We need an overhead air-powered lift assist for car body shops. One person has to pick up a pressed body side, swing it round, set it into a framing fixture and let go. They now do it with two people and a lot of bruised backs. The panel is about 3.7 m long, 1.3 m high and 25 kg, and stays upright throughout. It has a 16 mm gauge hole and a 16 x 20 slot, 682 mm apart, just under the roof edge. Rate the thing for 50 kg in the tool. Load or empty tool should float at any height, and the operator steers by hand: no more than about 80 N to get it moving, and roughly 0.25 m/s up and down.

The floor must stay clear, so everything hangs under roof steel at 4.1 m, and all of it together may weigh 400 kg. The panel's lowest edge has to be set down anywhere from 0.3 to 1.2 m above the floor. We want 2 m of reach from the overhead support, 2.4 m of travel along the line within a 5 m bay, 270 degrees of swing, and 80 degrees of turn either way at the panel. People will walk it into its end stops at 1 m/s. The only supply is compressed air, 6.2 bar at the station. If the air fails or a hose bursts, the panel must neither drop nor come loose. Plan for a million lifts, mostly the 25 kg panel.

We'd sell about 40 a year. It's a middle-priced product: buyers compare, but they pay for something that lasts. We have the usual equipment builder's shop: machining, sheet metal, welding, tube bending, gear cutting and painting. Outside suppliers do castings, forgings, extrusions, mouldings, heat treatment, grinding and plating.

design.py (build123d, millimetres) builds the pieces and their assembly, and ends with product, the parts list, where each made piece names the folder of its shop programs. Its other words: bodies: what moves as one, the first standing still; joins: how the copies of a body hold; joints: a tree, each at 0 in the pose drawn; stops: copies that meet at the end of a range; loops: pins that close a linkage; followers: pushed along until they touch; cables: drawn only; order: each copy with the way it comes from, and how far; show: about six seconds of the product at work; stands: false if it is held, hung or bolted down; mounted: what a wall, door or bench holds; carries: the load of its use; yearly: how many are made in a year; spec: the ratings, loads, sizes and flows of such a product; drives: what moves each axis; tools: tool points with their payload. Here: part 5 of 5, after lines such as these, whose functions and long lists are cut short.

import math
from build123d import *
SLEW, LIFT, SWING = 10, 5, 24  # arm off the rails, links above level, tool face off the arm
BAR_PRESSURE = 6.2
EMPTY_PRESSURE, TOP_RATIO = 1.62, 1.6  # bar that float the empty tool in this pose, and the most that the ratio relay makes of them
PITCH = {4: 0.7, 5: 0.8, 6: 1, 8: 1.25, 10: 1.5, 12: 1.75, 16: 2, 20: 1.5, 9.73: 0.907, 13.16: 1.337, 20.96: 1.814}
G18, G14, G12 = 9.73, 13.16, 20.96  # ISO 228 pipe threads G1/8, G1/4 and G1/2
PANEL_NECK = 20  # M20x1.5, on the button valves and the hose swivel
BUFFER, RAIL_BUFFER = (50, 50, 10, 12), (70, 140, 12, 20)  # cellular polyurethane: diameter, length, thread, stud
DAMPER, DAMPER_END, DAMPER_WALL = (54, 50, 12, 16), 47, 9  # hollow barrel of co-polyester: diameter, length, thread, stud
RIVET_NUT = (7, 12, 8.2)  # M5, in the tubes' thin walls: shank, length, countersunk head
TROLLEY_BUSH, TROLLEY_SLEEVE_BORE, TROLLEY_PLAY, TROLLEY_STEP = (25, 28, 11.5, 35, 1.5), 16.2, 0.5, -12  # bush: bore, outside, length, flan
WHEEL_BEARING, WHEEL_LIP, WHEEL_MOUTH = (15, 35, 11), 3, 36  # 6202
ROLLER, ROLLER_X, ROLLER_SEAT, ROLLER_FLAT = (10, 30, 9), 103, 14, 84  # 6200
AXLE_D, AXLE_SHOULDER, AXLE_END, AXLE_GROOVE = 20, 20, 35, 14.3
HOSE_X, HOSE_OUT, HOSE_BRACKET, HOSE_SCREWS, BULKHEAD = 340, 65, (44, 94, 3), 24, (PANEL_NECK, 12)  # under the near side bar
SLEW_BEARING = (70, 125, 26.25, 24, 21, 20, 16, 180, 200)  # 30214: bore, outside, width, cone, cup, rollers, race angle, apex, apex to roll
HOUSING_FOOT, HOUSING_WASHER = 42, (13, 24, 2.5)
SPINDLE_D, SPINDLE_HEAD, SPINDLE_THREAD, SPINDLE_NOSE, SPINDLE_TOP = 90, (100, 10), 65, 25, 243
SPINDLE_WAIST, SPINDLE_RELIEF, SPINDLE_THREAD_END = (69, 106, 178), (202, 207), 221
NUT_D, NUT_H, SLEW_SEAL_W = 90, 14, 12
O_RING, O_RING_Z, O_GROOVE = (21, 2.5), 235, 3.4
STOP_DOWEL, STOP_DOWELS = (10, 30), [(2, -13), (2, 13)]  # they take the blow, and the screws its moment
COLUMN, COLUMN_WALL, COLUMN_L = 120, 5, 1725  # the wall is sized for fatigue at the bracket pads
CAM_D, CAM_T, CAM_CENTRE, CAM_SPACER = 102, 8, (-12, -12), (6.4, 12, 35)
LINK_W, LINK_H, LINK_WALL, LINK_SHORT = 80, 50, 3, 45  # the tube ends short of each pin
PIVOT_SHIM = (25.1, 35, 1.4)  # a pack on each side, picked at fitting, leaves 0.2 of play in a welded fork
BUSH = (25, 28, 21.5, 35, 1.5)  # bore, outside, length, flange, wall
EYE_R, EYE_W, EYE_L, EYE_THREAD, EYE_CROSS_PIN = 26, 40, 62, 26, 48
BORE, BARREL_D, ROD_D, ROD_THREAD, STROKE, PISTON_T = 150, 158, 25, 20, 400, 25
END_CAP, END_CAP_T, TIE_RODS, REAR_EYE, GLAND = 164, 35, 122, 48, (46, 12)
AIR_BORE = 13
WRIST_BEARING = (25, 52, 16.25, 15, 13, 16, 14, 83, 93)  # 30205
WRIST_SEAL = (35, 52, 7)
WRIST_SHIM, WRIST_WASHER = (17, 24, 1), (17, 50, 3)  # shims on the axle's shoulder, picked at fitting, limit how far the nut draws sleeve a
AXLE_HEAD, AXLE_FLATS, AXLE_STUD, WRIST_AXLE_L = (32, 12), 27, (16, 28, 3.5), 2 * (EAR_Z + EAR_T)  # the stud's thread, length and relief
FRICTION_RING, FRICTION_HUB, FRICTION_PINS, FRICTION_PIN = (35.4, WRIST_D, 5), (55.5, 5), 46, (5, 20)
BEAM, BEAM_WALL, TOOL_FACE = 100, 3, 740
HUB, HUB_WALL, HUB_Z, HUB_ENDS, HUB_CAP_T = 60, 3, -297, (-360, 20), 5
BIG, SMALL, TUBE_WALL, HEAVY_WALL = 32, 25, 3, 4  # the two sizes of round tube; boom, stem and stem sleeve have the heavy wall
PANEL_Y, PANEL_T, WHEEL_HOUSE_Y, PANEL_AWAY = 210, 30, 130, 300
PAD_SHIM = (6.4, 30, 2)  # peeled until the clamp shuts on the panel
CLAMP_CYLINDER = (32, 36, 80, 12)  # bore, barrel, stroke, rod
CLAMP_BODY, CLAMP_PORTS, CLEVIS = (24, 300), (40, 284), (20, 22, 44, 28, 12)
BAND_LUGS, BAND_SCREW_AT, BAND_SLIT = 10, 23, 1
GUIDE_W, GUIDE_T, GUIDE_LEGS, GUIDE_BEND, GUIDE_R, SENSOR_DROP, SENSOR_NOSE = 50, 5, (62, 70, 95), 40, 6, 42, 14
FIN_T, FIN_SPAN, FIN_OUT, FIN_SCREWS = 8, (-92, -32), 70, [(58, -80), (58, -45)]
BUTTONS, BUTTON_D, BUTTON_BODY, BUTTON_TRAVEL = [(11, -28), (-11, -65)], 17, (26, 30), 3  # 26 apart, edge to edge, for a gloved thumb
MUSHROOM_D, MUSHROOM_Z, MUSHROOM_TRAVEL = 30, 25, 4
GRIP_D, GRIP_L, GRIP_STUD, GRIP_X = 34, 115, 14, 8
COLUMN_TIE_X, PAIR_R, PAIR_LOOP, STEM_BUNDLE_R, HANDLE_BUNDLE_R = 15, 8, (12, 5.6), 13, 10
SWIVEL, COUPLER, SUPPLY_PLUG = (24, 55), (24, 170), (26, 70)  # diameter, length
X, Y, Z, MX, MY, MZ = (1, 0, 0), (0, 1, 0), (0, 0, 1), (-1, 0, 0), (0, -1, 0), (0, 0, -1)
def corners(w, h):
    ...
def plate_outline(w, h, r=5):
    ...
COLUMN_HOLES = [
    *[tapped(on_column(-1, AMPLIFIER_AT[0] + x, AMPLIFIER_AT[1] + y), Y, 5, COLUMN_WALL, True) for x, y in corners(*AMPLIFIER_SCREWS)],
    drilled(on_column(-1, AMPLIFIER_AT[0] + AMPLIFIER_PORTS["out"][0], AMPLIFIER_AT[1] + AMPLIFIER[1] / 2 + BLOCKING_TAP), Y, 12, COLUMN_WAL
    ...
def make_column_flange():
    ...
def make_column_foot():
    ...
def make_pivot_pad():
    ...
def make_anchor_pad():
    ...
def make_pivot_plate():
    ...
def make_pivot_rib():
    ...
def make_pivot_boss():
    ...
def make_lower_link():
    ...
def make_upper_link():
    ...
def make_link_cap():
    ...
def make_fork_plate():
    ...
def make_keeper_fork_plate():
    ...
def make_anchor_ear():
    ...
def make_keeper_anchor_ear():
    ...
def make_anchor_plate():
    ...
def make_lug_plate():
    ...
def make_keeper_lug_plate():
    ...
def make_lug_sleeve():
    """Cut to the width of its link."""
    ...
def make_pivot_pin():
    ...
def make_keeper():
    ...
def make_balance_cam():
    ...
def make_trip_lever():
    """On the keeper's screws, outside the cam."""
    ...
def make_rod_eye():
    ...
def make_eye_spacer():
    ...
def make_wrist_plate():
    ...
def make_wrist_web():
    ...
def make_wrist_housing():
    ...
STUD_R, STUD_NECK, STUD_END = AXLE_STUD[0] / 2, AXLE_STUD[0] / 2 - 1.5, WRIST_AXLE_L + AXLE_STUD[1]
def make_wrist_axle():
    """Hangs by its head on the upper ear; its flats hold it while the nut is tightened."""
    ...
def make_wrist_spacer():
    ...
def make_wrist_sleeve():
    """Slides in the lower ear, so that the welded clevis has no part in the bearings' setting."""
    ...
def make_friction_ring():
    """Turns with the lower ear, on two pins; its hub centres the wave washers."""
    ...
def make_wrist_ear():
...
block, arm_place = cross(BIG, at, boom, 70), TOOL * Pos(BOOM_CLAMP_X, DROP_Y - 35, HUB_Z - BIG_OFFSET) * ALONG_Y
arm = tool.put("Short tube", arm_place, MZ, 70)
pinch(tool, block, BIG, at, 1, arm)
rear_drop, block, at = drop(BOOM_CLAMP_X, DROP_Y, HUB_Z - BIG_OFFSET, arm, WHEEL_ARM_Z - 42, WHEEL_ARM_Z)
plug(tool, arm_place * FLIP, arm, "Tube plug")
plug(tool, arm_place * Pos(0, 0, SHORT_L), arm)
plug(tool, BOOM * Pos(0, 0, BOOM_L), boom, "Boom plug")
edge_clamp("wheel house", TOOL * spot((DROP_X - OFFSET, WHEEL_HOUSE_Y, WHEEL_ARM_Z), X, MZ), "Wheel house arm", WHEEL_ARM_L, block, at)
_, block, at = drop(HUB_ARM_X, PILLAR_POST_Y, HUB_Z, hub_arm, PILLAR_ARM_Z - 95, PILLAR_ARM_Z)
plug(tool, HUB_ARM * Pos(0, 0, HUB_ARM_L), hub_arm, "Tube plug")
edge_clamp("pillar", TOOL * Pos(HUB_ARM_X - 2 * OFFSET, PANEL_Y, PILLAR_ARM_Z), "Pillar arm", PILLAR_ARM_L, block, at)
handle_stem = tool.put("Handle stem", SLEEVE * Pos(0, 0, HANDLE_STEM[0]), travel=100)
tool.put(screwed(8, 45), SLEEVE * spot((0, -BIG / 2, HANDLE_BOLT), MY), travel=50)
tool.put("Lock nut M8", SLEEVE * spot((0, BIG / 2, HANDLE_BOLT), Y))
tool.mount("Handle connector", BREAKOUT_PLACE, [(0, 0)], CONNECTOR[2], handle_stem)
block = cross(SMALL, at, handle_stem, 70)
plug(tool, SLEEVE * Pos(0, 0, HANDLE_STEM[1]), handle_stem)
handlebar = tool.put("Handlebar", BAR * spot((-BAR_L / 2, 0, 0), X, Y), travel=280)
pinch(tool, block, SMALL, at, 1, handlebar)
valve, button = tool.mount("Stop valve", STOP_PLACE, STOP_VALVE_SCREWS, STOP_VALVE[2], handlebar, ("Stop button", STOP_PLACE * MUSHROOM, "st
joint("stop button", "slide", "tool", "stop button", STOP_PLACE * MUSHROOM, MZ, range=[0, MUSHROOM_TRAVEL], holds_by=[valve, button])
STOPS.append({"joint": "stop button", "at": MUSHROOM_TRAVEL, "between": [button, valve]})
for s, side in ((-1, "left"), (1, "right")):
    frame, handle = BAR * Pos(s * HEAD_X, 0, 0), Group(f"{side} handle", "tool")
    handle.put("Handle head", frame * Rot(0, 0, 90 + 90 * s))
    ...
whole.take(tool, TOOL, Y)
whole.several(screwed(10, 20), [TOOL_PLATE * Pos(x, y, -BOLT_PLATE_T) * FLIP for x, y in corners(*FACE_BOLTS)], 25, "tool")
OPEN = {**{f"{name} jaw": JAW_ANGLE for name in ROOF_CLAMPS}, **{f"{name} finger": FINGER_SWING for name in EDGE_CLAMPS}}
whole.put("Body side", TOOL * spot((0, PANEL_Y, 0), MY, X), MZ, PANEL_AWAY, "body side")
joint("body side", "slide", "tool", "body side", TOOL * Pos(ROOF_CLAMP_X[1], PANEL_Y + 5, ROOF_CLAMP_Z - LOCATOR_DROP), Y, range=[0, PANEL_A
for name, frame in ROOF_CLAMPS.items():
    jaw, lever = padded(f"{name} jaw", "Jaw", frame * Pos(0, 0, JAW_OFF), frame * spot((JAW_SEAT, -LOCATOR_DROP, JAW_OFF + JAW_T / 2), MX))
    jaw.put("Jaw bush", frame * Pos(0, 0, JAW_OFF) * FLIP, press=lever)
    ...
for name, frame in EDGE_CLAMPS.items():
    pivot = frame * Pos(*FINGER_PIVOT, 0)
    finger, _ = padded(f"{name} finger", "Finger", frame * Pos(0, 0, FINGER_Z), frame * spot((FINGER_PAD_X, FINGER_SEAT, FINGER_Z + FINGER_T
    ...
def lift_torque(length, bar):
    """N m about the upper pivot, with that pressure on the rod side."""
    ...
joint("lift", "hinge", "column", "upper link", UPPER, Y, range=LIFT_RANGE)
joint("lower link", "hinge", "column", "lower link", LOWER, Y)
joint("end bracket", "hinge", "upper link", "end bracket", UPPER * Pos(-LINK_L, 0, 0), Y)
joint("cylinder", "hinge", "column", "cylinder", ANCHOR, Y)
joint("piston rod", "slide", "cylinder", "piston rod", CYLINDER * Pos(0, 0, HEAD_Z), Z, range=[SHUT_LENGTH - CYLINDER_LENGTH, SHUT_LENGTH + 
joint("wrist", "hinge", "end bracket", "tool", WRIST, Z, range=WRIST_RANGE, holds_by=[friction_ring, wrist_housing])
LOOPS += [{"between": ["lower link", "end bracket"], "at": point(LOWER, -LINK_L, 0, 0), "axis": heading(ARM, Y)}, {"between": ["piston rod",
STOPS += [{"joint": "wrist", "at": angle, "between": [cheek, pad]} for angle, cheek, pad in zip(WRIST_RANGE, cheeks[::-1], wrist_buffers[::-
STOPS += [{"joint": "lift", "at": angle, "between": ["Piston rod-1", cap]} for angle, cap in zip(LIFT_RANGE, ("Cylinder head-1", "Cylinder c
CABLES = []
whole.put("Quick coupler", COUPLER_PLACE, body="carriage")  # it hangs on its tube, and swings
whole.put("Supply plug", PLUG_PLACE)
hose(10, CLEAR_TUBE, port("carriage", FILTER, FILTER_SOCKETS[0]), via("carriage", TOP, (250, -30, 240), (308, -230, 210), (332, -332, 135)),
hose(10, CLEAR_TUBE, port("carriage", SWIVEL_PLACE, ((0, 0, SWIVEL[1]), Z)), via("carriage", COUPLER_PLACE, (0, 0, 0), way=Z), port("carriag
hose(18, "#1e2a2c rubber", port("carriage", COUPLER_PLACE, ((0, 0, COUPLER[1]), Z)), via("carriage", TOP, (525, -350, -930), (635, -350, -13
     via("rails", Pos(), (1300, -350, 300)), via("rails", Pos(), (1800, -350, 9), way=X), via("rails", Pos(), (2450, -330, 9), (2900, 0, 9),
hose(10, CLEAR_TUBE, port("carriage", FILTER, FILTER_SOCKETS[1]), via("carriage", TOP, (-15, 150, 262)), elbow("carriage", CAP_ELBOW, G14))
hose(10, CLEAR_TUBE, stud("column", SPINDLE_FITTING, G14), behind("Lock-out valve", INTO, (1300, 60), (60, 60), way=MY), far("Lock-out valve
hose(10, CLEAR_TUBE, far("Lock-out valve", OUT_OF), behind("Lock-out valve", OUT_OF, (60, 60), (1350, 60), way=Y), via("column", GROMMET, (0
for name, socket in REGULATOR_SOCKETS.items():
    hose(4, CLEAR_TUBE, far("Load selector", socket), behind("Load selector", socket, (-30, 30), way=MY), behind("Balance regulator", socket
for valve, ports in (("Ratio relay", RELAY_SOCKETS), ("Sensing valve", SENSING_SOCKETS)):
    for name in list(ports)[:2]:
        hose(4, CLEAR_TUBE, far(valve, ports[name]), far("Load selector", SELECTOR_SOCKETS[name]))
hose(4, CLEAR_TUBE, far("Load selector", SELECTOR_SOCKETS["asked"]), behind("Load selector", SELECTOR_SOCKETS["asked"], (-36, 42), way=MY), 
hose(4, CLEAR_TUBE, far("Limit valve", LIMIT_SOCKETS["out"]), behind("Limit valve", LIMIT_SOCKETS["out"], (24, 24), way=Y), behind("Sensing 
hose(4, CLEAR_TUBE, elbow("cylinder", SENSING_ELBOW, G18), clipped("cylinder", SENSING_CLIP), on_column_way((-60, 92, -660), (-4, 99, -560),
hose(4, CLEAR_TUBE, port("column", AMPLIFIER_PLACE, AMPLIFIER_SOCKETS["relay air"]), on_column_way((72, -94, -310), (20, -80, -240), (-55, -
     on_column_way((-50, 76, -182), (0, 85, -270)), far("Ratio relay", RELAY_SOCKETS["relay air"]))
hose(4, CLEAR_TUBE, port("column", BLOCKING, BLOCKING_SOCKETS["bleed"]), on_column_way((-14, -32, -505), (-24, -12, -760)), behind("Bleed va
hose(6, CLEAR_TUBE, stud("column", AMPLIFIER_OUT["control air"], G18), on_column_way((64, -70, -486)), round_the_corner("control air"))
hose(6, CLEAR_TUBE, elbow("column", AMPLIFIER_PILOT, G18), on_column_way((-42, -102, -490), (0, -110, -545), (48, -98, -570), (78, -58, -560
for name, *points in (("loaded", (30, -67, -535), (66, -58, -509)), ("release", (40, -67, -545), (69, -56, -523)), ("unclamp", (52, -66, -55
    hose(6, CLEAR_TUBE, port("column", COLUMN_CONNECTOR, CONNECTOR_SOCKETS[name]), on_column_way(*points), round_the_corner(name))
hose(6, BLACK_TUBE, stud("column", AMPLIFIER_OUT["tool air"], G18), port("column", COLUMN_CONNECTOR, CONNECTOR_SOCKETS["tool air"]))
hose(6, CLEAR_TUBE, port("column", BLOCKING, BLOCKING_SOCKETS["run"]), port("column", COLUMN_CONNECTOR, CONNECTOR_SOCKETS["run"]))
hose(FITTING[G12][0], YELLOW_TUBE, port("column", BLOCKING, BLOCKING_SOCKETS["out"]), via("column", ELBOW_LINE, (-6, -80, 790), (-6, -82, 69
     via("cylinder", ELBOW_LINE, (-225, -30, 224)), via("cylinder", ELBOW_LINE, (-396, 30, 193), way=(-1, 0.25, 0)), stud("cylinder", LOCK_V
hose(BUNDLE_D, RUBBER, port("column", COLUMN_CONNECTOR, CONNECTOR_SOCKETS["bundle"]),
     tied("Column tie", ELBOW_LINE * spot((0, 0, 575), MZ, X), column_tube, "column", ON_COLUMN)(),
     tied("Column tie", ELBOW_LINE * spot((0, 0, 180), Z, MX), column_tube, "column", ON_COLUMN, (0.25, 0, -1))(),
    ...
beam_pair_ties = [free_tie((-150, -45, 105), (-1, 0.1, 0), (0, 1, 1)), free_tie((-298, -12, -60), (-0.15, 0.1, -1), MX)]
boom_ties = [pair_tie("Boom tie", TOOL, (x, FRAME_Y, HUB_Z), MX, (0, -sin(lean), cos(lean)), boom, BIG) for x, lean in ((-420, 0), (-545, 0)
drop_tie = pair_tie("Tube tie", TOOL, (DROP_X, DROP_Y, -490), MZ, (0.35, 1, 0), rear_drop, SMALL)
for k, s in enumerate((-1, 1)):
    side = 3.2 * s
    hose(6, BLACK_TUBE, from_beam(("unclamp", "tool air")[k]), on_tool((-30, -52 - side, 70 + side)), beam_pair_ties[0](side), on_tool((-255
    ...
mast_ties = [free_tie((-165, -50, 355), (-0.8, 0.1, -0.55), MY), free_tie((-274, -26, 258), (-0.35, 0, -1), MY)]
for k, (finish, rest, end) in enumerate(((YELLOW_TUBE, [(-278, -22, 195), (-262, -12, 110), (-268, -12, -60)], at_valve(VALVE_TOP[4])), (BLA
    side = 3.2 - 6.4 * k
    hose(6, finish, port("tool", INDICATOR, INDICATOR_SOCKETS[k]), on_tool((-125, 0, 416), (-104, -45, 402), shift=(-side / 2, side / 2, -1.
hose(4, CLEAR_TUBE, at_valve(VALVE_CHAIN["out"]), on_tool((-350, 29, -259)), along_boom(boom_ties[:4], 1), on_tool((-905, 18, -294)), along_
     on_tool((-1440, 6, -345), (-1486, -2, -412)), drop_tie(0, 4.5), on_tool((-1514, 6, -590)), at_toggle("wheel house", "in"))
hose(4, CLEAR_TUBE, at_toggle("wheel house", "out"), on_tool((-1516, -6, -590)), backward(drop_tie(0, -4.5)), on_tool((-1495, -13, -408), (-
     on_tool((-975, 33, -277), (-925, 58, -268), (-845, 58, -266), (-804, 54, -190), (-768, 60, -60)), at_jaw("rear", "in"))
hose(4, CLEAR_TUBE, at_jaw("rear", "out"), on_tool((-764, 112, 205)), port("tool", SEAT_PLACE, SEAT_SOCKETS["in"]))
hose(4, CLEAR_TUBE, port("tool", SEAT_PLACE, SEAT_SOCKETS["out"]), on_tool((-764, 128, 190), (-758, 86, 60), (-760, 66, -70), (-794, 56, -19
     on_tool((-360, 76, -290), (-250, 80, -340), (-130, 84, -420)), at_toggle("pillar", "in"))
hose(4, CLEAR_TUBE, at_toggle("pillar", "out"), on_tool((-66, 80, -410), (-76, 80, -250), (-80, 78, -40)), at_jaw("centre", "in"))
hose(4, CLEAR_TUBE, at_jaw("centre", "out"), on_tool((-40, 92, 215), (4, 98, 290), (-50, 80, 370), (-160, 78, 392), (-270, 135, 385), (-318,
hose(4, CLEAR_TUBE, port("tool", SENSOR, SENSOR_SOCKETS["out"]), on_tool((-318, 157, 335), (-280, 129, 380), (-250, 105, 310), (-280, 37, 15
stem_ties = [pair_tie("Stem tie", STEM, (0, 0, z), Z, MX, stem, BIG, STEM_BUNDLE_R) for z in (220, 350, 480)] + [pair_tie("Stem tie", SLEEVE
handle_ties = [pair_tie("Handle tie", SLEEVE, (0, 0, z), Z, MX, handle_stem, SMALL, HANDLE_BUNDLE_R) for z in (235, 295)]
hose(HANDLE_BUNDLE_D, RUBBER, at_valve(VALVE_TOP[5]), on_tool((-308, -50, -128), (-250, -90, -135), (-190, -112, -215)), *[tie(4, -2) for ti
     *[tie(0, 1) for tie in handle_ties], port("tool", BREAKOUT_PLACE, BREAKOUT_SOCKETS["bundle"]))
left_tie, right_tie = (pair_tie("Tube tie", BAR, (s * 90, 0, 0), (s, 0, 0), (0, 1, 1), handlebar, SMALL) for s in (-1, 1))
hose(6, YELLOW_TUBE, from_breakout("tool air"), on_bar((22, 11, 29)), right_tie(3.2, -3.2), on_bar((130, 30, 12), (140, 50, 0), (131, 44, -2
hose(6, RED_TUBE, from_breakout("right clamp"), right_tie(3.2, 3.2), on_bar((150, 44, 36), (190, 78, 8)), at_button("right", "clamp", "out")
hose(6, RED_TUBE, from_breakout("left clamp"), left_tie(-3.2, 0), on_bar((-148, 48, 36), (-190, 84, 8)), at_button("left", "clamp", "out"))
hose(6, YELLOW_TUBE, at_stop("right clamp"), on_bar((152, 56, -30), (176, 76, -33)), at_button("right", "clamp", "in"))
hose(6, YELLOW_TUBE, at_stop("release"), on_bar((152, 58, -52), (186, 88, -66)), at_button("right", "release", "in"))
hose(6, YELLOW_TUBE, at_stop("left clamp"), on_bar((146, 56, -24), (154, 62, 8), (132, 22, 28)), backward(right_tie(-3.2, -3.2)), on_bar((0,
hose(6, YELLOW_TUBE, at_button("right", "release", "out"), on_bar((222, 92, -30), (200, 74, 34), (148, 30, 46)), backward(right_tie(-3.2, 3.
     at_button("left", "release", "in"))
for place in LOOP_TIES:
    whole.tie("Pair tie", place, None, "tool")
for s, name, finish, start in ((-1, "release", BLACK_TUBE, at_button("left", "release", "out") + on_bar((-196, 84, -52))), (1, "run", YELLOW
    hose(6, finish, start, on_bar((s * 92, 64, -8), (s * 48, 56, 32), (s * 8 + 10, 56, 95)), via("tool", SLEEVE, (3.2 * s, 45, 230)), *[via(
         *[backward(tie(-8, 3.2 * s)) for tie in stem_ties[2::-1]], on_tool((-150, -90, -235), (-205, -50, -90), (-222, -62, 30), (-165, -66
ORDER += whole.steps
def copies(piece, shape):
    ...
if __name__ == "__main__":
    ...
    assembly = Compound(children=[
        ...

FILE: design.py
        *copies("Column flange", make_column_flange()),  # Column flange
        *copies("Column foot", make_column_foot()),  # Column foot
        *copies("Pivot pad", make_pivot_pad()),  # Pivot pad
        *copies("Anchor pad", make_anchor_pad()),  # Anchor pad
        *copies("Pivot plate", make_pivot_plate()),  # Pivot plate
        *copies("Pivot rib", make_pivot_rib()),  # Pivot rib
        *copies("Pivot boss", make_pivot_boss()),  # Pivot boss
        *copies("Upper link", make_upper_link()),  # Upper link
        *copies("Lower link", make_lower_link()),  # Lower link
        *copies("Link cap", make_link_cap()),  # Link cap
        *copies("Fork plate", make_fork_plate()),  # Fork plate
        *copies("Keeper fork plate", make_keeper_fork_plate()),  # Keeper fork plate
        *copies("Anchor plate", make_anchor_plate()),  # Anchor plate
        *copies("Anchor ear", make_anchor_ear()),  # Anchor ear
        *copies("Keeper anchor ear", make_keeper_anchor_ear()),  # Keeper anchor ear
        *copies("Lug plate", make_lug_plate()),  # Lug plate
        *copies("Keeper lug plate", make_keeper_lug_plate()),  # Keeper lug plate
        *copies("Pivot pin", make_pivot_pin()),  # Pivot pin
        *copies("Lug sleeve", make_lug_sleeve()),  # Lug sleeve
        *copies("Keeper", make_keeper()),  # Keeper
        *copies("Balance cam", make_balance_cam()),  # Balance cam
        *copies("Trip lever", make_trip_lever()),  # Trip lever
        *copies("Rod eye", make_rod_eye()),  # Rod eye
        *copies("Eye spacer", make_eye_spacer()),  # Eye spacer
        *copies("Wrist plate", make_wrist_plate()),  # Wrist plate
        *copies("Wrist web", make_wrist_web()),  # Wrist web
        *copies("Wrist housing", make_wrist_housing()),  # Wrist housing
        *copies("Wrist axle", make_wrist_axle()),  # Wrist axle
        *copies("Wrist spacer", make_wrist_spacer()),  # Wrist spacer
        *copies("Wrist sleeve", make_wrist_sleeve()),  # Wrist sleeve
        *copies("Friction ring", make_friction_ring()),  # Friction ring
        *copies("Wrist ear", make_wrist_ear()),  # Wrist ear
        *copies("Upper wrist ear", make_upper_wrist_ear()),  # Upper wrist ear
        *copies("Clevis cheek", make_clevis_cheek()),  # Clevis cheek
        *copies("Bolt plate", make_bolt_plate()),  # Bolt plate
        *copies("Tapped plate", make_tapped_plate()),  # Tapped plate
        *copies("Beam", make_beam()),  # Beam
        *copies("Tool post", make_tool_post()),  # Tool post
        *copies("Hub tube", make_hub_tube()),  # Hub tube
        *copies("Hub cap", make_hub_cap()),  # Hub cap
        *copies("Hub socket", make_hub_socket()),  # Hub socket
        *copies("Boom cap", make_boom_cap()),  # Boom cap
        *copies("Boom", make_boom()),  # Boom
        *copies("Mast", make_mast()),  # Mast
        *copies("Upright", make_upright()),  # Upright
        *copies("Hub arm", make_hub_arm()),  # Hub arm
        *copies("Short tube", make_short_tube()),  # Short tube
        *copies("Drop tube", make_drop_tube()),  # Drop tube
        *copies("Top arm", make_top_arm()),  # Top arm
        *copies("Clamp stub", make_clamp_stub()),  # Clamp stub
        *copies("Wheel house arm", make_wheel_house_arm()),  # Wheel house arm
        *copies("Pillar arm", make_pillar_arm()),  # Pillar arm
        *copies("Cross clamp", make_cross_clamp()),  # Cross clamp
        *copies("Boom clamp", make_boom_clamp()),  # Boom clamp
        *copies("Clamp frame", make_clamp_frame()),  # Clamp frame
        *copies("Jaw", make_jaw()),  # Jaw
        *copies("Contact pad", make_contact_pad()),  # Contact pad
        *copies("Locator", make_locator()),  # Locator
        *copies("Guide", make_guide()),  # Guide
        *copies("Rest plate", make_rest_plate()),  # Rest plate
        *copies("Rest pad", make_rest_pad()),  # Rest pad
        *copies("Clamp fin", make_clamp_fin()),  # Clamp fin
        *copies("Finger", make_finger()),  # Finger
        *copies("Valve plate", make_valve_plate()),  # Valve plate
        *copies("Valve guard", make_valve_guard()),  # Valve guard
        *copies("Stem", make_stem()),  # Stem
        *copies("Stem sleeve", make_stem_sleeve()),  # Stem sleeve
        *copies("Gusset", make_gusset()),  # Gusset
        *copies("Handle stem", make_handle_stem()),  # Handle stem
        *copies("Handlebar", make_handlebar()),  # Handlebar
        *copies("Handle head", make_handle_head()),  # Handle head
        *copies("Slew bearing cup", taper_cup(SLEW_BEARING)),  # Slew bearing cup
        *copies("Slew bearing cone", taper_cone(SLEW_BEARING)),  # Slew bearing cone
        *copies("Slew seal", lip_seal(SPINDLE_D, SLEW_BEARING[1], SLEW_SEAL_W)),  # Slew seal
        *copies("Spindle nut", make_spindle_nut()),  # Spindle nut
        *copies("Swivel O-ring", o_ring(*O_RING)),  # Swivel O-ring
        *copies("Wheel bearing outer ring", ball_ring(WHEEL_BEARING, True)),  # Wheel bearing outer ring
        *copies("Wheel bearing inner ring", ball_ring(WHEEL_BEARING, False)),  # Wheel bearing inner ring
        *copies("Guide roller outer ring", ball_ring(ROLLER, True)),  # Guide roller outer ring
        *copies("Guide roller inner ring", ball_ring(ROLLER, False)),  # Guide roller inner ring

        *copies("Wheel circlip", circlip(AXLE_GROOVE, 3.6, 2.2, 1.7, 3.4, 3.3)),  # Wheel circlip
        *copies("Pivot bush", flanged_bush(*BUSH)),  # Pivot bush
        *copies("Trolley bush", flanged_bush(*TROLLEY_BUSH)),  # Trolley bush
        *copies("Jaw bush", flanged_bush(10, 12, 9, 18, 1)),  # Jaw bush
        *copies("Pad sleeve", flanged_bush(*PAD_SLEEVE)),  # Pad sleeve
        *copies("Needle bearing", make_needle_bearing()),  # Needle bearing
        *copies("Wrist bearing cup", taper_cup(WRIST_BEARING)),  # Wrist bearing cup
        *copies("Wrist bearing cone", taper_cone(WRIST_BEARING)),  # Wrist bearing cone
        *copies("Wrist seal", lip_seal(*WRIST_SEAL)),  # Wrist seal
        *copies("Wave washer", make_wave_washer()),  # Wave washer
        *copies("Cylinder cap", make_cylinder_cap()),  # Cylinder cap
        *copies("Cylinder head", make_cylinder_head()),  # Cylinder head
        *copies("Cylinder barrel", make_cylinder_barrel()),  # Cylinder barrel
        *copies("Tie rod", make_tie_rod()),  # Tie rod
        *copies("Cushion screw", make_cushion_screw()),  # Cushion screw
        *copies("Rod bush", washer(ROD_D + 0.06, ROD_D + 6, 30)),  # Rod bush
        *copies("Rod seal", u_cup(ROD_D - 0.8, ROD_D + 8.6, 6)),  # Rod seal
        *copies("Piston rod", make_piston_rod()),  # Piston rod
        *copies("Piston seal", u_cup(PISTON_GROOVE[0] - 0.8, BORE + 0.8, PISTON_GROOVE[2])),  # Piston seal
        *copies("Breather", make_breather()),  # Breather
        *copies("Lock valve", push_in_fitting(G12, AIR_BORE)),  # Lock valve
        *copies("Clamp cylinder", make_clamp_cylinder()),  # Clamp cylinder
        *copies("Clamp rod", make_clamp_rod()),  # Clamp rod
        *copies("Jaw valve", shut_valve(JAW_SOCKETS)),  # Jaw valve
        *copies("Power clamp", make_power_clamp()),  # Power clamp
        *copies("Power clamp shaft", make_power_clamp_shaft()),  # Power clamp shaft
        *copies("Toggle valve", shut_valve(TOGGLE_SOCKETS)),  # Toggle valve
        *copies("Filter regulator", make_filter_regulator()),  # Filter regulator
        *copies("Flow amplifier", make_amplifier()),  # Flow amplifier
        *copies("Exhaust throttle", make_exhaust_throttle()),  # Exhaust throttle
        *copies("Blocking valve", make_blocking_valve()),  # Blocking valve
        *copies("Balance regulator", make_regulator()),  # Balance regulator
        *copies("Regulator plunger", make_plunger()),  # Regulator plunger
        *copies("Limit valve", make_limit_valve()),  # Limit valve
        *copies("Limit plunger", make_plunger()),  # Limit plunger
        *copies("Ratio relay", make_ratio_relay()),  # Ratio relay
        *copies("Sensing valve", make_sensing_valve()),  # Sensing valve
        *copies("Load selector", make_selector()),  # Load selector
        *copies("Bleed valve", make_bleed_valve()),  # Bleed valve
        *copies("Lock-out valve", make_lockout_valve()),  # Lock-out valve
        *copies("Clamp valve", make_clamp_valve()),  # Clamp valve
        *copies("Part-present valve", make_sensor()),  # Part-present valve
        *copies("Seat valve", make_seat_valve()),  # Seat valve
        *copies("Clamp indicator", make_indicator()),  # Clamp indicator
        *copies("Button valve", make_button_valve()),  # Button valve
        *copies("Clamp button", push_button(BUTTON_D, BUTTON_TRAVEL, 5)),  # Clamp button
        *copies("Release button", push_button(BUTTON_D, BUTTON_TRAVEL, 5)),  # Release button
        *copies("Stop valve", make_stop_valve()),  # Stop valve
        *copies("Stop button", push_button(MUSHROOM_D, MUSHROOM_TRAVEL, 12)),  # Stop button
        *copies("Grip", make_grip()),  # Grip
        *copies("Tube connector", connector(CONNECTOR_SOCKETS)),  # Tube connector
        *copies("Handle connector", connector(BREAKOUT_SOCKETS)),  # Handle connector
        *copies("Fitting G1/4", push_in_fitting(G14)),  # Fitting G1/4
        *copies("Fitting G1/8", push_in_fitting(G18)),  # Fitting G1/8
        *copies("Check valve", inline_valve()),  # Check valve
        *copies("Line filter", inline_valve()),  # Line filter
        *copies("Elbow G1/4", push_in_elbow(G14)),  # Elbow G1/4
        *copies("Elbow G1/8", push_in_elbow(G18)),  # Elbow G1/8
        *copies("Sensing elbow", push_in_elbow(G18, 4)),  # Sensing elbow
        *copies("Grommet", make_grommet()),  # Grommet
        *copies("Hole plug", make_hole_plug()),  # Hole plug
        *copies("Hose clip", make_hose_clip()),  # Hose clip
        *copies("Tube plug", tube_plug(Circle(SMALL / 2), Circle(SMALL / 2 - TUBE_WALL))),  # Tube plug
        *copies("Yellow tube plug", tube_plug(Circle(SMALL / 2), Circle(SMALL / 2 - TUBE_WALL))),  # Yellow tube plug
        *copies("Boom plug", tube_plug(Circle(BIG / 2), Circle(BIG / 2 - HEAVY_WALL))),  # Boom plug
        *copies("Mast plug", tube_plug(Circle(BIG / 2), Circle(BIG / 2 - TUBE_WALL))),  # Mast plug
        *copies("Post plug", tube_plug(plate_outline(HUB, HUB, 2 * HUB_WALL), plate_outline(HUB - 2 * HUB_WALL, HUB - 2 * HUB_WALL, HUB_WALL))),  # Post plug
        *copies("Shoulder screw", make_shoulder_screw()),  # Shoulder screw
        *copies("Clevis pin", make_clevis_pin()),  # Clevis pin
        *copies("Clevis circlip", circlip(9.6, 3.3, 1.8, 1.5, 3, 2.4)),  # Clevis circlip
        *copies("Spring pin", washer(3.2, 5, EYE_W)),  # Spring pin
        *copies("Dowel 5x20", dowel(*FRICTION_PIN)),  # Dowel 5x20
        *copies("Dowel 10x18", dowel(10, 18)),  # Dowel 10x18
        *copies("Dowel 10x30", dowel(*STOP_DOWEL)),  # Dowel 10x30
        *copies("Dowel 12x100", dowel(12, 100)),  # Dowel 12x100
        *copies("Panel nut", hex_nut(14, 17, 3)),  # Panel nut
        *copies("Neck nut", hex_nut(PANEL_NECK, 24, 3)),  # Neck nut
        *copies("Washer M10", washer(10.2, 16, 2)),  # Washer M10
        *copies("Large washer M6", washer(6.4, 18, 1.6)),  # Large washer M6
        *copies("Large washer M16", washer(*WRIST_WASHER)),  # Large washer M16
        *copies("Hardened washer M12", washer(*HOUSING_WASHER)),  # Hardened washer M12
        *copies("Cam spacer", washer(*CAM_SPACER)),  # Cam spacer
        *copies("Bolt M12x45", hex_bolt(12, 45)),  # Bolt M12x45
        *copies("Bolt M12x120", hex_bolt(12, 120)),  # Bolt M12x120
        *copies("Lock nut M6", lock_nut(6)),  # Lock nut M6
        *copies("Lock nut M8", lock_nut(8)),  # Lock nut M8
        *copies("Lock nut M10", lock_nut(10)),  # Lock nut M10
        *copies("Lock nut M12", lock_nut(12)),  # Lock nut M12
        *copies("Lock nut M16", lock_nut(16)),  # Lock nut M16
        *copies("Hose swivel", make_hose_swivel()),  # Hose swivel
        *copies("Rivet nut", make_rivet_nut()),  # Rivet nut
        *copies("Wrist shim", washer(*WRIST_SHIM)),  # Wrist shim
        *copies("Pivot shim", washer(*PIVOT_SHIM)),  # Pivot shim
        *copies("Pad shim", washer(*PAD_SHIM)),  # Pad shim
        *copies("Wrist buffer", buffer(*BUFFER)),  # Wrist buffer
        *copies("Slew buffer", make_slew_damper()),  # Slew buffer
        *copies("Rail buffer", buffer(*RAIL_BUFFER)),  # Rail buffer
        *copies("Quick coupler", make_quick_coupler()),  # Quick coupler
        *copies("Supply plug", hose_coupler(*SUPPLY_PLUG)),  # Supply plug
        *copies("Column tie", box_tie(COLUMN, COLUMN, COLUMN_WALL, COLUMN_TIE_X)),  # Column tie
        *copies("Link tie", box_tie(LINK_W, LINK_H, LINK_WALL, 0)),  # Link tie
        *copies("Beam tie", box_tie(BEAM, BEAM, BEAM_WALL, 0)),  # Beam tie
        *copies("Boom tie", round_tie(BIG, PAIR_R)),  # Boom tie
        *copies("Stem tie", round_tie(BIG, STEM_BUNDLE_R)),  # Stem tie
        *copies("Tube tie", round_tie(SMALL, PAIR_R)),  # Tube tie
        *copies("Handle tie", round_tie(SMALL, HANDLE_BUNDLE_R)),  # Handle tie
        *copies("Pair tie", make_pair_tie()),  # Pair tie
        *copies("Body side", make_body_side()),  # Body side
        *copies("Screw M4x10", cap_screw(4, 10)),  # Screw M4x10
        *copies("Screw M5x16", cap_screw(5, 16)),  # Screw M5x16
        *copies("Screw M5x20", cap_screw(5, 20)),  # Screw M5x20
        *copies("Screw M5x25", cap_screw(5, 25)),  # Screw M5x25
        *copies("Screw M5x35", cap_screw(5, 35)),  # Screw M5x35
        *copies("Screw M5x40", cap_screw(5, 40)),  # Screw M5x40
        *copies("Screw M5x45", cap_screw(5, 45)),  # Screw M5x45
        *copies("Screw M5x55", cap_screw(5, 55)),  # Screw M5x55
        *copies("Screw M6x12", cap_screw(6, 12)),  # Screw M6x12
        *copies("Screw M6x16", cap_screw(6, 16)),  # Screw M6x16
        *copies("Screw M6x20", cap_screw(6, 20)),  # Screw M6x20
        *copies("Screw M6x50", cap_screw(6, 50)),  # Screw M6x50
        *copies("Screw M6x60", cap_screw(6, 60)),  # Screw M6x60
        *copies("Screw M8x35", cap_screw(8, 35)),  # Screw M8x35
        *copies("Screw M8x40", cap_screw(8, 40)),  # Screw M8x40
        *copies("Screw M8x45", cap_screw(8, 45)),  # Screw M8x45
        *copies("Screw M10x20", cap_screw(10, 20)),  # Screw M10x20
        *copies("Screw M10x25", cap_screw(10, 25)),  # Screw M10x25
        *copies("Screw M10x60", cap_screw(10, 60)),  # Screw M10x60
        *copies("Screw M12x25", cap_screw(12, 25)),  # Screw M12x25
        *copies("Screw M12x45", cap_screw(12, 45)),  # Screw M12x45
        *copies("Screw M12x90", cap_screw(12, 90)),  # Screw M12x90
        *copies("Screw M16x45", cap_screw(16, 45)),  # Screw M16x45
        *copies("Screw M16x70", cap_screw(16, 70)),  # Screw M16x70
    ])

# ================================================================ the product
YELLOW, BLACK = "#f5b91e paint", "blackened steel"
S235, S355, ALLOY, RAIL_ALLOY, CAST_ALLOY, ACETAL = "mild steel S235", "structural steel S355", "aluminium 6061-T6", "aluminium 6063-T6", "aluminium A356", "acetal (POM)"
SLEW_TAPER, WRIST_TAPER = "taper roller bearing 30214, 70 x 125 x 26.25", "taper roller bearing 30205, 25 x 52 x 16.25"
LIFT_CYLINDER = "low-friction tie-rod air cylinder 150 x 400, ports G1/2 and a gauge port, 10600 N pull at 6.2 bar"
ROOF_CYLINDER = "round air cylinder 32 x 80 with clevis, a rod lock that either port's pressure frees and a magnetic 3/2 end-of-stroke valve, 500 N at 6.2 bar"
EDGE_CLAMP = "power clamp actuator, 25 mm air cylinder with toggle and a magnetic 3/2 valve that opens past centre, 25 N m at 6.2 bar"
BUTTON_VALVE = "3/2 push-button air valve, neck M20x1.5, with return spring, 6 mm tube, 10 bar"
MUSHROOM_VALVE = "3/2 emergency stop air valve, latching mushroom button, four outlets, 6 mm tube, 10 bar"
PLUNGER_REGULATOR = "plunger-operated precision air regulator with roller and return spring, 0.05 bar a mm, 0.2 to 4 bar, 4 mm tube"
LIMIT_VALVE = "3/2 roller plunger air limit valve with return spring, normally open, shuts and vents at 2 mm of its 8, 4 mm tube, 10 bar"
PAYLOAD = 50  # kg in the tool


def made(folder, material, finish, **words):
    return {"folder": folder, "material": material, "finish": finish, **words}


def bought(name, material, finish, grams, **words):
    return {"bought": name, "material": material, "finish": finish, "grams": grams, **words}


def thread(male, d, pitch, start, way, length):
    return {"male": male, "d": d, "pitch": pitch, "from": list(start), "to": list(Vector(start) + Vector(way) * length)}


def air_thread(at, way_out, size):
    return thread(False, size, PITCH[size], at, Vector(way_out) * -1, PORT_THREAD[size])


def fitting(name, size, grams):
    return bought(name, "brass", "brass", grams, threads=[thread(True, size, PITCH[size], (0, 0, 0), MZ, FITTING[size][2])])


def cellular(rating, sizes, finish, grams):
    d, length, size, stud = sizes
    return bought(f"cellular polyurethane buffer {d} x {length} on a steel plate, stud M{size} x {stud}, {rating}", "polyurethane foam", finish, grams, threads=[thread(True, size, PITCH[size], (0, 0, 0), MZ, stud)])


def inline(name):
    return bought(f"in-line {name} G1/4, male to female, 10 bar", "brass", "brass", 45, threads=[thread(True, G14, PITCH[G14], (0, 0, 0), MZ, 8), thread(False, G14, PITCH[G14], (0, 0, CHECK_VALVE_L), MZ, 11)])


def banded(name):
    return bought(name, "stainless steel 304 and aluminium", "stainless steel", 28, threads=[thread(False, 4, PITCH[4], (-BAND_SCREW_AT, -BAND_SLIT / 2, 0), MY, (BAND_LUGS - BAND_SLIT) / 2)])


def tie(length):
    return bought(f"nylon hose tie 4.8 wide, {length} long, cut off", "PA6", "white plastic", round(length / 150, 1), flexible=True)


def pressed(what, down):
    """Both hands' buttons."""
    return {f"{side} {what} button": down * BUTTON_TRAVEL for side in ("left", "right")}


product = {
    "name": "Overhead parallel-link pneumatic lift assist",
    "yearly": 40,
    "pieces": {
        "Rail": made("rail", RAIL_ALLOY, "anodised aluminium"),
        "End block": made("end_block", ALLOY, "anodised aluminium"),
        "Trolley body": made("trolley_body", CAST_ALLOY, "aluminium"),
        "Trolley axle": made("trolley_axle", "steel C45", "zinc steel"),
        "Trolley sleeve": made("trolley_sleeve", "case-hardening steel 16MnCr5", "ground steel"),
        "Trolley wheel": made("trolley_wheel", ACETAL, "white plastic"),
        "Truck plate": made("truck_plate", ALLOY, "anodised aluminium"),
        "Carriage": made("carriage", CAST_ALLOY, "#9a9cab paint"),
        "Slew housing": made("slew_housing", ALLOY, "anodised aluminium"),
        "Hose bracket": made("hose_bracket", S235, "zinc steel"),
        "Swivel cap": made("swivel_cap", ALLOY, "anodised aluminium"),
        "Spindle": made("spindle", S355, BLACK, threads=[thread(True, SPINDLE_THREAD, 2, (0, 0, SPINDLE_RELIEF[1]), Z, SPINDLE_THREAD_END - SPINDLE_RELIEF[1])]),
        "Spindle disc": made("spindle_disc", S355, BLACK),
        "Slew dog": made("slew_dog", S355, BLACK),
        "Slew stop": made("slew_stop", ALLOY, "anodised aluminium"),
        "Column tube": made("column_tube", S355, YELLOW),
        "Column flange": made("column_flange", S355, YELLOW),
        "Column foot": made("column_foot", S355, YELLOW),
        "Pivot pad": made("pivot_pad", S355, YELLOW),
        "Anchor pad": made("anchor_pad", S355, YELLOW),
        "Pivot plate": made("pivot_plate", S355, YELLOW),
        "Pivot rib": made("pivot_rib", S355, YELLOW),
        "Pivot boss": made("pivot_boss", S355, YELLOW),
        "Upper link": made("upper_link", S355, YELLOW),
        "Lower link": made("lower_link", S355, YELLOW),
        "Fork plate": made("fork_plate", S355, YELLOW),
        "Keeper fork plate": made("keeper_fork_plate", S355, YELLOW),
        "Anchor plate": made("anchor_plate", S355, BLACK),
        "Anchor ear": made("anchor_ear", S355, BLACK),
        "Keeper anchor ear": made("keeper_anchor_ear", S355, BLACK),
        "Lug plate": made("lug_plate", S355, BLACK),
        "Keeper lug plate": made("keeper_lug_plate", S355, BLACK),
        "Pivot pin": made("pivot_pin", "case-hardening steel 16MnCr5", "ground steel"),
        "Lug sleeve": made("lug_sleeve", S355, BLACK),
        "Keeper": made("keeper", S235, "zinc steel"),
        "Balance cam": made("balance_cam", ALLOY, "anodised aluminium"),
        "Trip lever": made("trip_lever", S355, "zinc steel"),
        "Rod eye": made("rod_eye", "steel C45", BLACK),
        "Eye spacer": made("eye_spacer", "phosphor bronze", "bronze"),
        "Wrist plate": made("wrist_plate", S355, YELLOW),
        "Wrist web": made("wrist_web", S355, YELLOW),
        "Wrist housing": made("wrist_housing", S355, YELLOW),
        "Wrist axle": made("wrist_axle", "alloy steel 42CrMo4", BLACK, threads=[thread(True, AXLE_STUD[0], PITCH[AXLE_STUD[0]], (0, 0, STUD_END), MZ, AXLE_STUD[1] - AXLE_STUD[2])]),
        "Wrist spacer": made("wrist_spacer", "steel C45", BLACK),
        "Wrist sleeve": made("wrist_sleeve", "steel C45", BLACK),
        "Friction ring": made("friction_ring", "phenolic laminate", "#8a5a2b plastic"),
        "Wrist ear": made("wrist_ear", S355, YELLOW),
        "Upper wrist ear": made("upper_wrist_ear", S355, YELLOW),
        "Clevis cheek": made("clevis_cheek", S355, YELLOW),
        "Bolt plate": made("bolt_plate", S355, YELLOW),
        "Tapped plate": made("tapped_plate", S355, YELLOW),
        "Beam": made("beam", S355, YELLOW),
        "Tool post": made("tool_post", S355, YELLOW),
        "Hub tube": made("hub_tube", S355, YELLOW),
        "Hub cap": made("hub_cap", S355, YELLOW),
        "Hub socket": made("hub_socket", S355, YELLOW),
        "Boom cap": made("boom_cap", S355, YELLOW),
        "Boom": made("boom", S355, YELLOW),
        "Mast": made("mast", S355, YELLOW),
        "Upright": made("upright", S355, YELLOW),
        "Hub arm": made("hub_arm", S355, YELLOW),
        "Short tube": made("short_tube", S355, YELLOW),
        "Drop tube": made("drop_tube", S355, YELLOW),
        "Top arm": made("top_arm", S355, YELLOW),
        "Clamp stub": made("clamp_stub", S355, YELLOW),
        "Wheel house arm": made("wheel_house_arm", S355, YELLOW),
        "Pillar arm": made("pillar_arm", S355, YELLOW),
        "Cross clamp": made("cross_clamp", ALLOY, YELLOW),
        "Boom clamp": made("boom_clamp", ALLOY, YELLOW),
        "Clamp frame": made("clamp_frame", S355, YELLOW, threads=[thread(False, 8, PITCH[8], CLAMP_FRAME_HOLES[2]["at"], MX, CLAMP_FRAME_HOLES[2]["tap_depth"])]),
        "Jaw": made("jaw", S355, BLACK),
        "Contact pad": made("contact_pad", ACETAL, "white plastic"),
        "Locator": made("locator", "alloy steel 42CrMo4", BLACK, threads=[thread(True, 8, PITCH[8], (0, 0, -LOCATOR_RELIEF), MZ, LOCATOR_STUD - LOCATOR_RELIEF)]),
        "Guide": made("guide", S355, YELLOW),
        "Rest plate": made("rest_plate", S355, YELLOW),
        "Rest pad": made("rest_pad", ACETAL, "white plastic"),
        "Clamp fin": made("clamp_fin", S355, YELLOW),
        "Finger": made("finger", S355, YELLOW),
        "Valve plate": made("valve_plate", S235, YELLOW),
        "Valve guard": made("valve_guard", "steel DC01", YELLOW),
        "Stem": made("stem", S355, YELLOW),
        "Stem sleeve": made("stem_sleeve", S355, YELLOW),
        "Gusset": made("gusset", S355, YELLOW),
        "Handle stem": made("handle_stem", S355, YELLOW),
        "Handlebar": made("handlebar", S355, YELLOW),
        "Handle head": made("handle_head", ALLOY, "#3c4650 anodised aluminium"),
        "Link cap": made("link_cap", S355, YELLOW),
        "Slew bearing cup": bought(SLEW_TAPER, "bearing steel 100Cr6", "ground steel", 412),
        "Slew bearing cone": bought(SLEW_TAPER, "bearing steel 100Cr6", "ground steel", 838),
        "Slew seal": bought("rotary shaft seal 90 x 125 x 12, NBR", "rubber NBR", "black rubber", 110),
        "Spindle nut": bought("self-locking shaft nut M65x2", "steel", BLACK, 320, threads=[thread(False, SPINDLE_THREAD, 2, (0, 0, 0), Z, NUT_H)]),
        "Swivel O-ring": {"bought": "ORING 21x2.5"},
        "Wheel bearing outer ring": {"bought": "BEARING 6202"},
        "Wheel bearing inner ring": {"bought": "BEARING 6202"},
        "Guide roller outer ring": {"bought": "BEARING 6200"},
        "Guide roller inner ring": {"bought": "BEARING 6200"},
        "Wheel circlip": bought("shaft circlip DIN 471 15 x 1, groove 14.3 x 1.1", "spring steel", BLACK, 0.7),
        "Pivot bush": bought("flanged composite bush 25 x 28 x 21.5, flange 35", "mild steel strip with sintered bronze and PTFE lining", "tin-plated steel", 24),
        "Trolley bush": bought("flanged composite bush 25 x 28 x 11.5, flange 35", "mild steel strip with sintered bronze and PTFE lining", "tin-plated steel", 15),
        "Jaw bush": bought("flanged composite bush 10 x 12 x 9, flange 18", "mild steel strip with sintered bronze and PTFE lining", "tin-plated steel", 3),
        "Pad sleeve": bought("flanged compression limiter for M6, 5 long", "steel", "zinc steel", 1.4),
        "Needle bearing": bought("drawn cup needle bearing HK2520, 25 x 32 x 20", "bearing steel 100Cr6", "bright steel", 33),
        "Wrist bearing cup": bought(WRIST_TAPER, "bearing steel 100Cr6", "ground steel", 50),
        "Wrist bearing cone": bought(WRIST_TAPER, "bearing steel 100Cr6", "ground steel", 100),
        "Wrist seal": bought("rotary shaft seal 35 x 52 x 7, type AS, nbr", "rubber NBR", "black rubber", 18),
        "Wave washer": bought("wave spring washer 68 x 56 x 0.8, three waves, free height 9, 300 N at 4.4 mm", "spring steel", "bright steel", 7.4, flexible=True),
        "Cylinder cap": bought(LIFT_CYLINDER, "aluminium", "#1c1f22 paint", 3100, threads=[air_thread(VENT_PORT, Y, G12), thread(False, 5, PITCH[5], TAP_CLIP, MY, 11)] + [thread(False, 12, PITCH[12], (x, y, REAR_EYE), Z, END_CAP_T) for x, y in corners(TIE_RODS, TIE_RODS)]),
        "Cylinder head": bought(LIFT_CYLINDER, "aluminium", "#1c1f22 paint", 2450, threads=[air_thread(HEAD_PORT, MX, G12), air_thread(TAP_PORT, Y, G18)] + [thread(False, 12, 1, at, MX, 10) for at in CUSHIONS]),
        "Cylinder barrel": bought(LIFT_CYLINDER, "aluminium", "polished aluminium", 2270),
        "Tie rod": bought(LIFT_CYLINDER, "steel", BLACK, 460, threads=[thread(True, 12, PITCH[12], (0, 0, 0), Z, END_CAP_T)]),
        "Cushion screw": bought(LIFT_CYLINDER, "steel", "zinc steel", 15, threads=[thread(True, 12, 1, (0, 0, 0), MZ, 10)]),
        "Rod bush": bought(LIFT_CYLINDER, "bronze", "bronze", 68),
        "Rod seal": bought(LIFT_CYLINDER, "rubber NBR", "black rubber", 3),
        "Piston rod": bought(LIFT_CYLINDER, "hard-chromed steel", "chrome", 3100, threads=[thread(True, ROD_THREAD, PITCH[ROD_THREAD], (0, 0, ROD_SHOULDER), Z, EYE_THREAD)]),
        "Piston seal": bought(LIFT_CYLINDER, "rubber NBR", "black rubber", 18),
        "Breather": fitting("sintered breather filter G1/2, 14 mm bore", G12, 55),
        "Lock valve": fitting("hose-break valve G1/2, 13 mm bore, shuts at excess flow, 16 x 13 tube, 10 bar", G12, 85),
        "Sensing elbow": fitting("brass push-to-connect swivel elbow G1/8 with a fixed 0.8 mm orifice, for 4 mm tube, 10 bar", G18, 14),
        "Clamp cylinder": bought(ROOF_CYLINDER, "stainless steel 304 and aluminium", "stainless steel", 620, threads=[thread(False, G18, PITCH[G18], (0, -CLAMP_CYLINDER[1] / 2, z), Y, 8) for z in CLAMP_PORTS]),
        "Clamp rod": bought(ROOF_CYLINDER, "stainless steel", "chrome", 380),
        "Jaw valve": banded(ROOF_CYLINDER),
        "Power clamp": bought(EDGE_CLAMP, "aluminium", "aluminium", 560, threads=[thread(False, 6, PITCH[6], (x, y, FIN_T / 2), Z, 12) for x, y in FIN_SCREWS]
                              + [thread(False, G18, PITCH[G18], (POWER_CYLINDER[0] + POWER_CYLINDER[1] / 2, y, POWER_Z), MX, 8) for y in POWER_PORTS]),
        "Power clamp shaft": bought(EDGE_CLAMP, "steel", BLACK, 60, threads=[thread(False, 6, PITCH[6], (0, 0, FINGER_Z + 0.3), Z, 15.7)]),
        "Toggle valve": banded(EDGE_CLAMP),
        "Filter regulator": bought("filter regulator 40 micron, 10 mm tube, 10 bar", "aluminium", "grey paint", 620),
        "Flow amplifier": bought("relieving flow amplifier (1:1 volume booster), outlet G1/2, inlet and exhaust G1/4, with three supply taps, 10 bar", "aluminium", "#5b7683 paint", 700,
                                 threads=[air_thread(*socket) for socket in AMPLIFIER_SOCKETS.values() if socket[2] in PORT_THREAD]),
        "Exhaust throttle": fitting("exhaust throttle valve with silencer G1/4, 10 bar", G14, 28),
        "Blocking valve": bought("air-piloted 2/2 blocking valve G1/2, 13 mm bore, shut under 4 bar of pilot, 16 x 13 tube and a 4 mm tap, 10 bar", "aluminium", "aluminium", 130, threads=[thread(True, G12, PITCH[G12], (0, 0, 0), MZ, FITTING[G12][2])]),
        "Balance regulator": bought(PLUNGER_REGULATOR, "aluminium", "grey paint", 420),
        "Regulator plunger": bought(PLUNGER_REGULATOR, "steel", "bright steel", 45),
        "Limit valve": bought(LIMIT_VALVE, "aluminium", "aluminium", 200),
        "Limit plunger": bought(LIMIT_VALVE, "steel", "bright steel", 45),
        "Ratio relay": bought(f"pneumatic ratio relay, adjustable from 1 to {TOP_RATIO}, with gauge, 4 mm tube, 10 bar", "aluminium", "grey paint", 260),
        "Sensing valve": bought("differential pressure sensing valve 3/2, opens within 0.1 bar after 1 s, 4 mm tube, 10 bar", "aluminium", "aluminium", 180),
        "Load selector": bought("air-piloted 3/2 load selector valve with overriding second pilot, on its manifold, 4 and 6 mm tube, 10 bar", "aluminium", "aluminium", 400),
        "Bleed valve": bought("manual bleed needle valve with silencer, 4 mm tube, 10 bar", "aluminium", "aluminium", 80),
        "Lock-out valve": bought("3/2 lock-out valve with exhaust and padlock eye, 10 mm tube, 10 bar", "aluminium", "#d8302a paint", 300),
        "Clamp valve": bought("detented double-pilot 5/2 air valve with two-hand block and manifold, 6 mm tube, 10 bar", "aluminium", "aluminium", 520),
        "Part-present valve": bought("3/2 plunger air valve M14x1, 4 mm tube, 10 bar", "aluminium", "aluminium", 70, threads=[thread(True, SENSOR_NOSE, 1, (0, 0, 0), Z, GUIDE_T + 6)]),
        "Seat valve": bought("3/2 plunger air valve, side mounting, 4 mm tube, 10 bar", "aluminium", "aluminium", 80),
        "Clamp indicator": bought("pneumatic pressure indicator, 6 mm tube, 10 bar", "aluminium", "black paint", 110, threads=[thread(False, 5, PITCH[5], (-INDICATOR_SPIGOT[0] / 2, 0, -INDICATOR_SCREW), X, 15)]),
        "Button valve": bought(BUTTON_VALVE, "aluminium", "aluminium", 80, threads=[thread(True, PANEL_NECK, PITCH[PANEL_NECK], (0, 0, BUTTON_NOSE), MZ, 16)]),
        "Clamp button": bought(BUTTON_VALVE, "POM", "#d8302a plastic", 3),
        "Release button": bought(BUTTON_VALVE, "POM", "black plastic", 3),
        "Stop valve": bought(MUSHROOM_VALVE, "aluminium", "black paint", 220),
        "Stop button": bought(MUSHROOM_VALVE, "POM", "#d8302a plastic", 10),
        "Grip": bought("rubber-covered hand grip 34 x 115, M12 stud", "steel", "black rubber", 190, threads=[thread(True, 12, PITCH[12], (0, 0, 0), MZ, GRIP_STUD)]),
        "Tube connector": bought("multi-tube air connector, 5 ways for 6 mm tube, 20 mm sheath, 10 bar", "POM", "black plastic", 40),
        "Handle connector": bought("multi-tube air connector, 3 ways for 6 mm tube, 16 mm sheath, 10 bar", "POM", "black plastic", 40),
        "Fitting G1/4": fitting("brass push-to-connect stud G1/4 for 10 mm tube, 10 bar", G14, 28),
        "Fitting G1/8": fitting("brass push-to-connect stud G1/8 for 6 mm tube, 10 bar", G18, 14),
        "Check valve": inline("check valve"),
        "Line filter": inline("air filter 5 micron"),
        "Elbow G1/4": fitting("brass push-to-connect swivel elbow G1/4 for 10 mm tube, 10 bar", G14, 30),
        "Elbow G1/8": fitting("brass push-to-connect swivel elbow G1/8 for 6 mm tube, 10 bar", G18, 13),
        "Grommet": bought("rubber grommet for a 20 mm hole, 5 mm wall", "rubber", "black rubber", 5),
        "Hole plug": bought("hole plug 50 mm, flat head 56, for a 5 mm wall", "PA66", "#f5b91e plastic", 8),
        "Hose clip": bought("tube saddle for 4 mm tube, M5", "PA6", "black plastic", 4),
        "Tube plug": bought("ribbed plug for tube dia. 25 x 3", "polyethylene", "black plastic", 3),
        "Yellow tube plug": bought("ribbed plug for tube dia. 25 x 3, yellow", "polyethylene", "#f5b91e plastic", 3),
        "Boom plug": bought("ribbed plug for tube dia. 32 x 4, yellow", "polyethylene", "#f5b91e plastic", 5),
        "Mast plug": bought("ribbed plug for tube dia. 32 x 3, yellow", "polyethylene", "#f5b91e plastic", 5),
        "Post plug": bought("ribbed plug for tube 60 x 60 x 3", "polyethylene", "black plastic", 20),
        "Shoulder screw": bought("shoulder screw 10 x 12, M8, ISO 7379, 12.9, with locking patch", "alloy steel 12.9", BLACK, 22, threads=[thread(True, 8, PITCH[8], (0, 0, -2.8), MZ, 10.2)]),
        "Clevis pin": bought("headed clevis pin 10 x 22 with circlip groove", "steel", "zinc steel", 19),
        "Clevis circlip": bought("shaft circlip DIN 471 10 x 1, groove 9.6 x 1.1", "spring steel", BLACK, 0.3),
        "Spring pin": bought("slotted spring pin ISO 8752 5 x 40, heavy duty", "spring steel", BLACK, 4),
        "Dowel 5x20": {"bought": "ISO2338 5x20"},
        "Dowel 10x18": {"bought": "ISO2338 10x18"},
        "Dowel 10x30": {"bought": "ISO2338 10x30"},
        "Dowel 12x100": {"bought": "ISO2338 12x100", "finish": BLACK},
        "Panel nut": bought("hex lock nut M14x1, 17 across flats, 3 high", "brass", "nickel", 3, threads=[thread(False, 14, 1, (0, 0, 0), Z, 3)]),
        "Neck nut": bought("hex lock nut M20x1.5, 24 across flats, 3 high", "brass", "nickel", 5.3, threads=[thread(False, PANEL_NECK, PITCH[PANEL_NECK], (0, 0, 0), Z, 3)]),
        "Washer M10": bought("spacer washer 10.2 x 16 x 2", "steel", "zinc steel", 2),
        "Large washer M6": bought("large washer ISO 7093 M6, 6.4 x 18 x 1.6", "steel", "zinc steel", 3),
        "Large washer M16": bought("large washer ISO 7093 M16, 17 x 50 x 3", "steel", "zinc steel", 41),
        "Hardened washer M12": bought("hardened washer ISO 7089 M12, 13 x 24 x 2.5, 300 HV", "steel", "zinc steel", 6),
        "Cam spacer": bought("aluminium round spacer M6 x 35, bore 6.4, outside 12", "aluminium", "aluminium", 7.6),
        "Bolt M12x45": {"bought": "ISO4017 M12x45"},
        "Bolt M12x120": {"bought": "ISO4017 M12x120"},
        "Lock nut M6": {"bought": "ISO7040 M6"},
        "Lock nut M8": {"bought": "ISO7040 M8"},
        "Lock nut M10": {"bought": "ISO7040 M10"},
        "Lock nut M12": {"bought": "ISO7040 M12"},
        "Lock nut M16": {"bought": "ISO7040 M16"},
        "Hose swivel": bought("bulkhead swivel union M20x1.5 for 10 mm air tube, 10 bar", "stainless steel", "stainless steel", 110, threads=[thread(True, BULKHEAD[0], PITCH[BULKHEAD[0]], (0, 0, 0), MZ, BULKHEAD[1])]),
        "Rivet nut": bought("knurled blind rivet nut M5, small countersunk head, grip 0.5 to 3", "steel", "zinc steel", 1.8, threads=[thread(False, 5, PITCH[5], (0, 0, -4), MZ, RIVET_NUT[1] - 4)]),
        "Wrist shim": bought("pack of shim rings DIN 988 17 x 24, 1 thick", "steel", "bright steel", 1.8),
        "Pivot shim": bought("pack of shim rings DIN 988 25 x 35, 1.4 thick", "steel", "bright steel", 5),
        "Pad shim": bought("peelable laminated shim 6.4 x 30 x 2", "stainless steel", "stainless steel", 10),
        "Wrist buffer": cellular("20 J in 18 mm", BUFFER, "#f5b91e plastic", 85),
        "Slew buffer": bought("co-polyester profile damper 54 x 50, stud M12 x 16, 160 J a stroke in 22 mm, 12 kN", "TPE", "black plastic", 95, threads=[thread(True, DAMPER[2], PITCH[DAMPER[2]], (0, 0, 0), MZ, DAMPER[3])]),
        "Rail buffer": cellular("112 J in 77 mm", RAIL_BUFFER, "#f5b91e plastic", 295),
        "Quick coupler": bought("quick coupler with tube fitting and hose tail, 10 mm bore, 10 bar", "brass", "brass", 330),
        "Supply plug": bought("quick coupler plug for the shop air main, 10 bar", "brass", "brass", 170),
        "Column tie": tie(550),
        "Link tie": tie(330),
        "Beam tie": tie(450),
        "Boom tie": tie(180),
        "Stem tie": tie(190),
        "Tube tie": tie(150),
        "Handle tie": tie(160),
        "Pair tie": tie(60),
        "Body side": bought("car body side, pressed and spot-welded", "steel DC01", "galvanised steel", 25000, prop=True),

        **{piece: {"bought": piece.replace("Screw", "ISO4762"), "finish": BLACK} for piece in PLACES if piece.startswith("Screw")},
    },
    "bodies": BODIES,
    "joins": JOINS,
    "joints": JOINTS,
    "stops": STOPS,
    "loops": LOOPS,
    "followers": [{"joint": "plunger", "between": ["Regulator plunger-1", "Balance cam-1"], "toward": -1}, {"joint": "limit plunger", "between": ["Limit plunger-1", "Trip lever-1"], "toward": -1}],
    "cables": CABLES,
    "order": ORDER,
    # Travel, slew and wrist are pushed by hand, and the lift is guided by hand. Its rating is the relay's top ratio in this pose; like the load's moment, it falls with the cosine of the links' angle.
    "drives": [
        {"joint": "lift", "by": ["Cylinder barrel-1", "Piston rod-1"], **dict.fromkeys(("rated", "peak"), lift_torque(CYLINDER_LENGTH, TOP_RATIO * EMPTY_PRESSURE) // 10 * 10), "speed": 12},
        *[{"joint": f"{name} jaw", "by": [f"Clamp cylinder-{k}", f"Clamp rod-{k}"], "rated": 15, "peak": 25, "speed": 120, "brake": True} for k, name in enumerate(ROOF_ELBOWS, 1)],
        *[{"joint": f"{name} finger", "by": [f"Power clamp-{k}", f"Power clamp shaft-{k}"], "rated": 25, "peak": 25, "speed": 130, "brake": True} for k, name in enumerate(EDGE_ELBOWS, 1)]],
    "tools": [{"on": "Tapped plate-2", "at": point(TOOL, -400, PANEL_Y, -300), "payload_kg": PAYLOAD}],
    "show": [
        {"move": {"lift": 8, "wrist": 45, "slew": 20, "travel": -200}, "seconds": 1.1},
        {"move": {"wrist": 0, "slew": 90 - SLEW - SWING, "travel": -500}, "seconds": 1.1},
        {"move": {"lift": -10, **pressed("release", 1)}, "seconds": 1.6},
        {"move": OPEN, "seconds": 0.7},
        {"move": {**pressed("release", 0), "travel": PANEL_AWAY - 500, "body side": PANEL_AWAY}, "seconds": 0.6},
        {"move": {"travel": -500, "body side": 0}, "seconds": 0.6},
        {"move": pressed("clamp", 1), "seconds": 0.2},
        {"move": dict.fromkeys(OPEN, 0), "seconds": 0.7},
        {"move": {**pressed("clamp", 0), "lift": 0, "slew": 0, "travel": 0}, "seconds": 1.5}],
    "stands": False,
    "mounted": rails,
    "carries": [{"on": ["Locator-1", "Locator-2"], "newtons": 10 * PAYLOAD}],
    "spec": {"grams": 285000,
             "loads": [{"in": "Cylinder barrel-1", "bar": BAR_PRESSURE}],
             "flows": [{"of": "air", "bar": BAR_PRESSURE, "in": point(CAP_ELBOW, ELBOW[G14][1] - 3, 0, ELBOW[G14][0]), "out": point(SPINDLE_FITTING, 0, 0, FITTING[G14][3] - 3), "bore": 6}]},
}
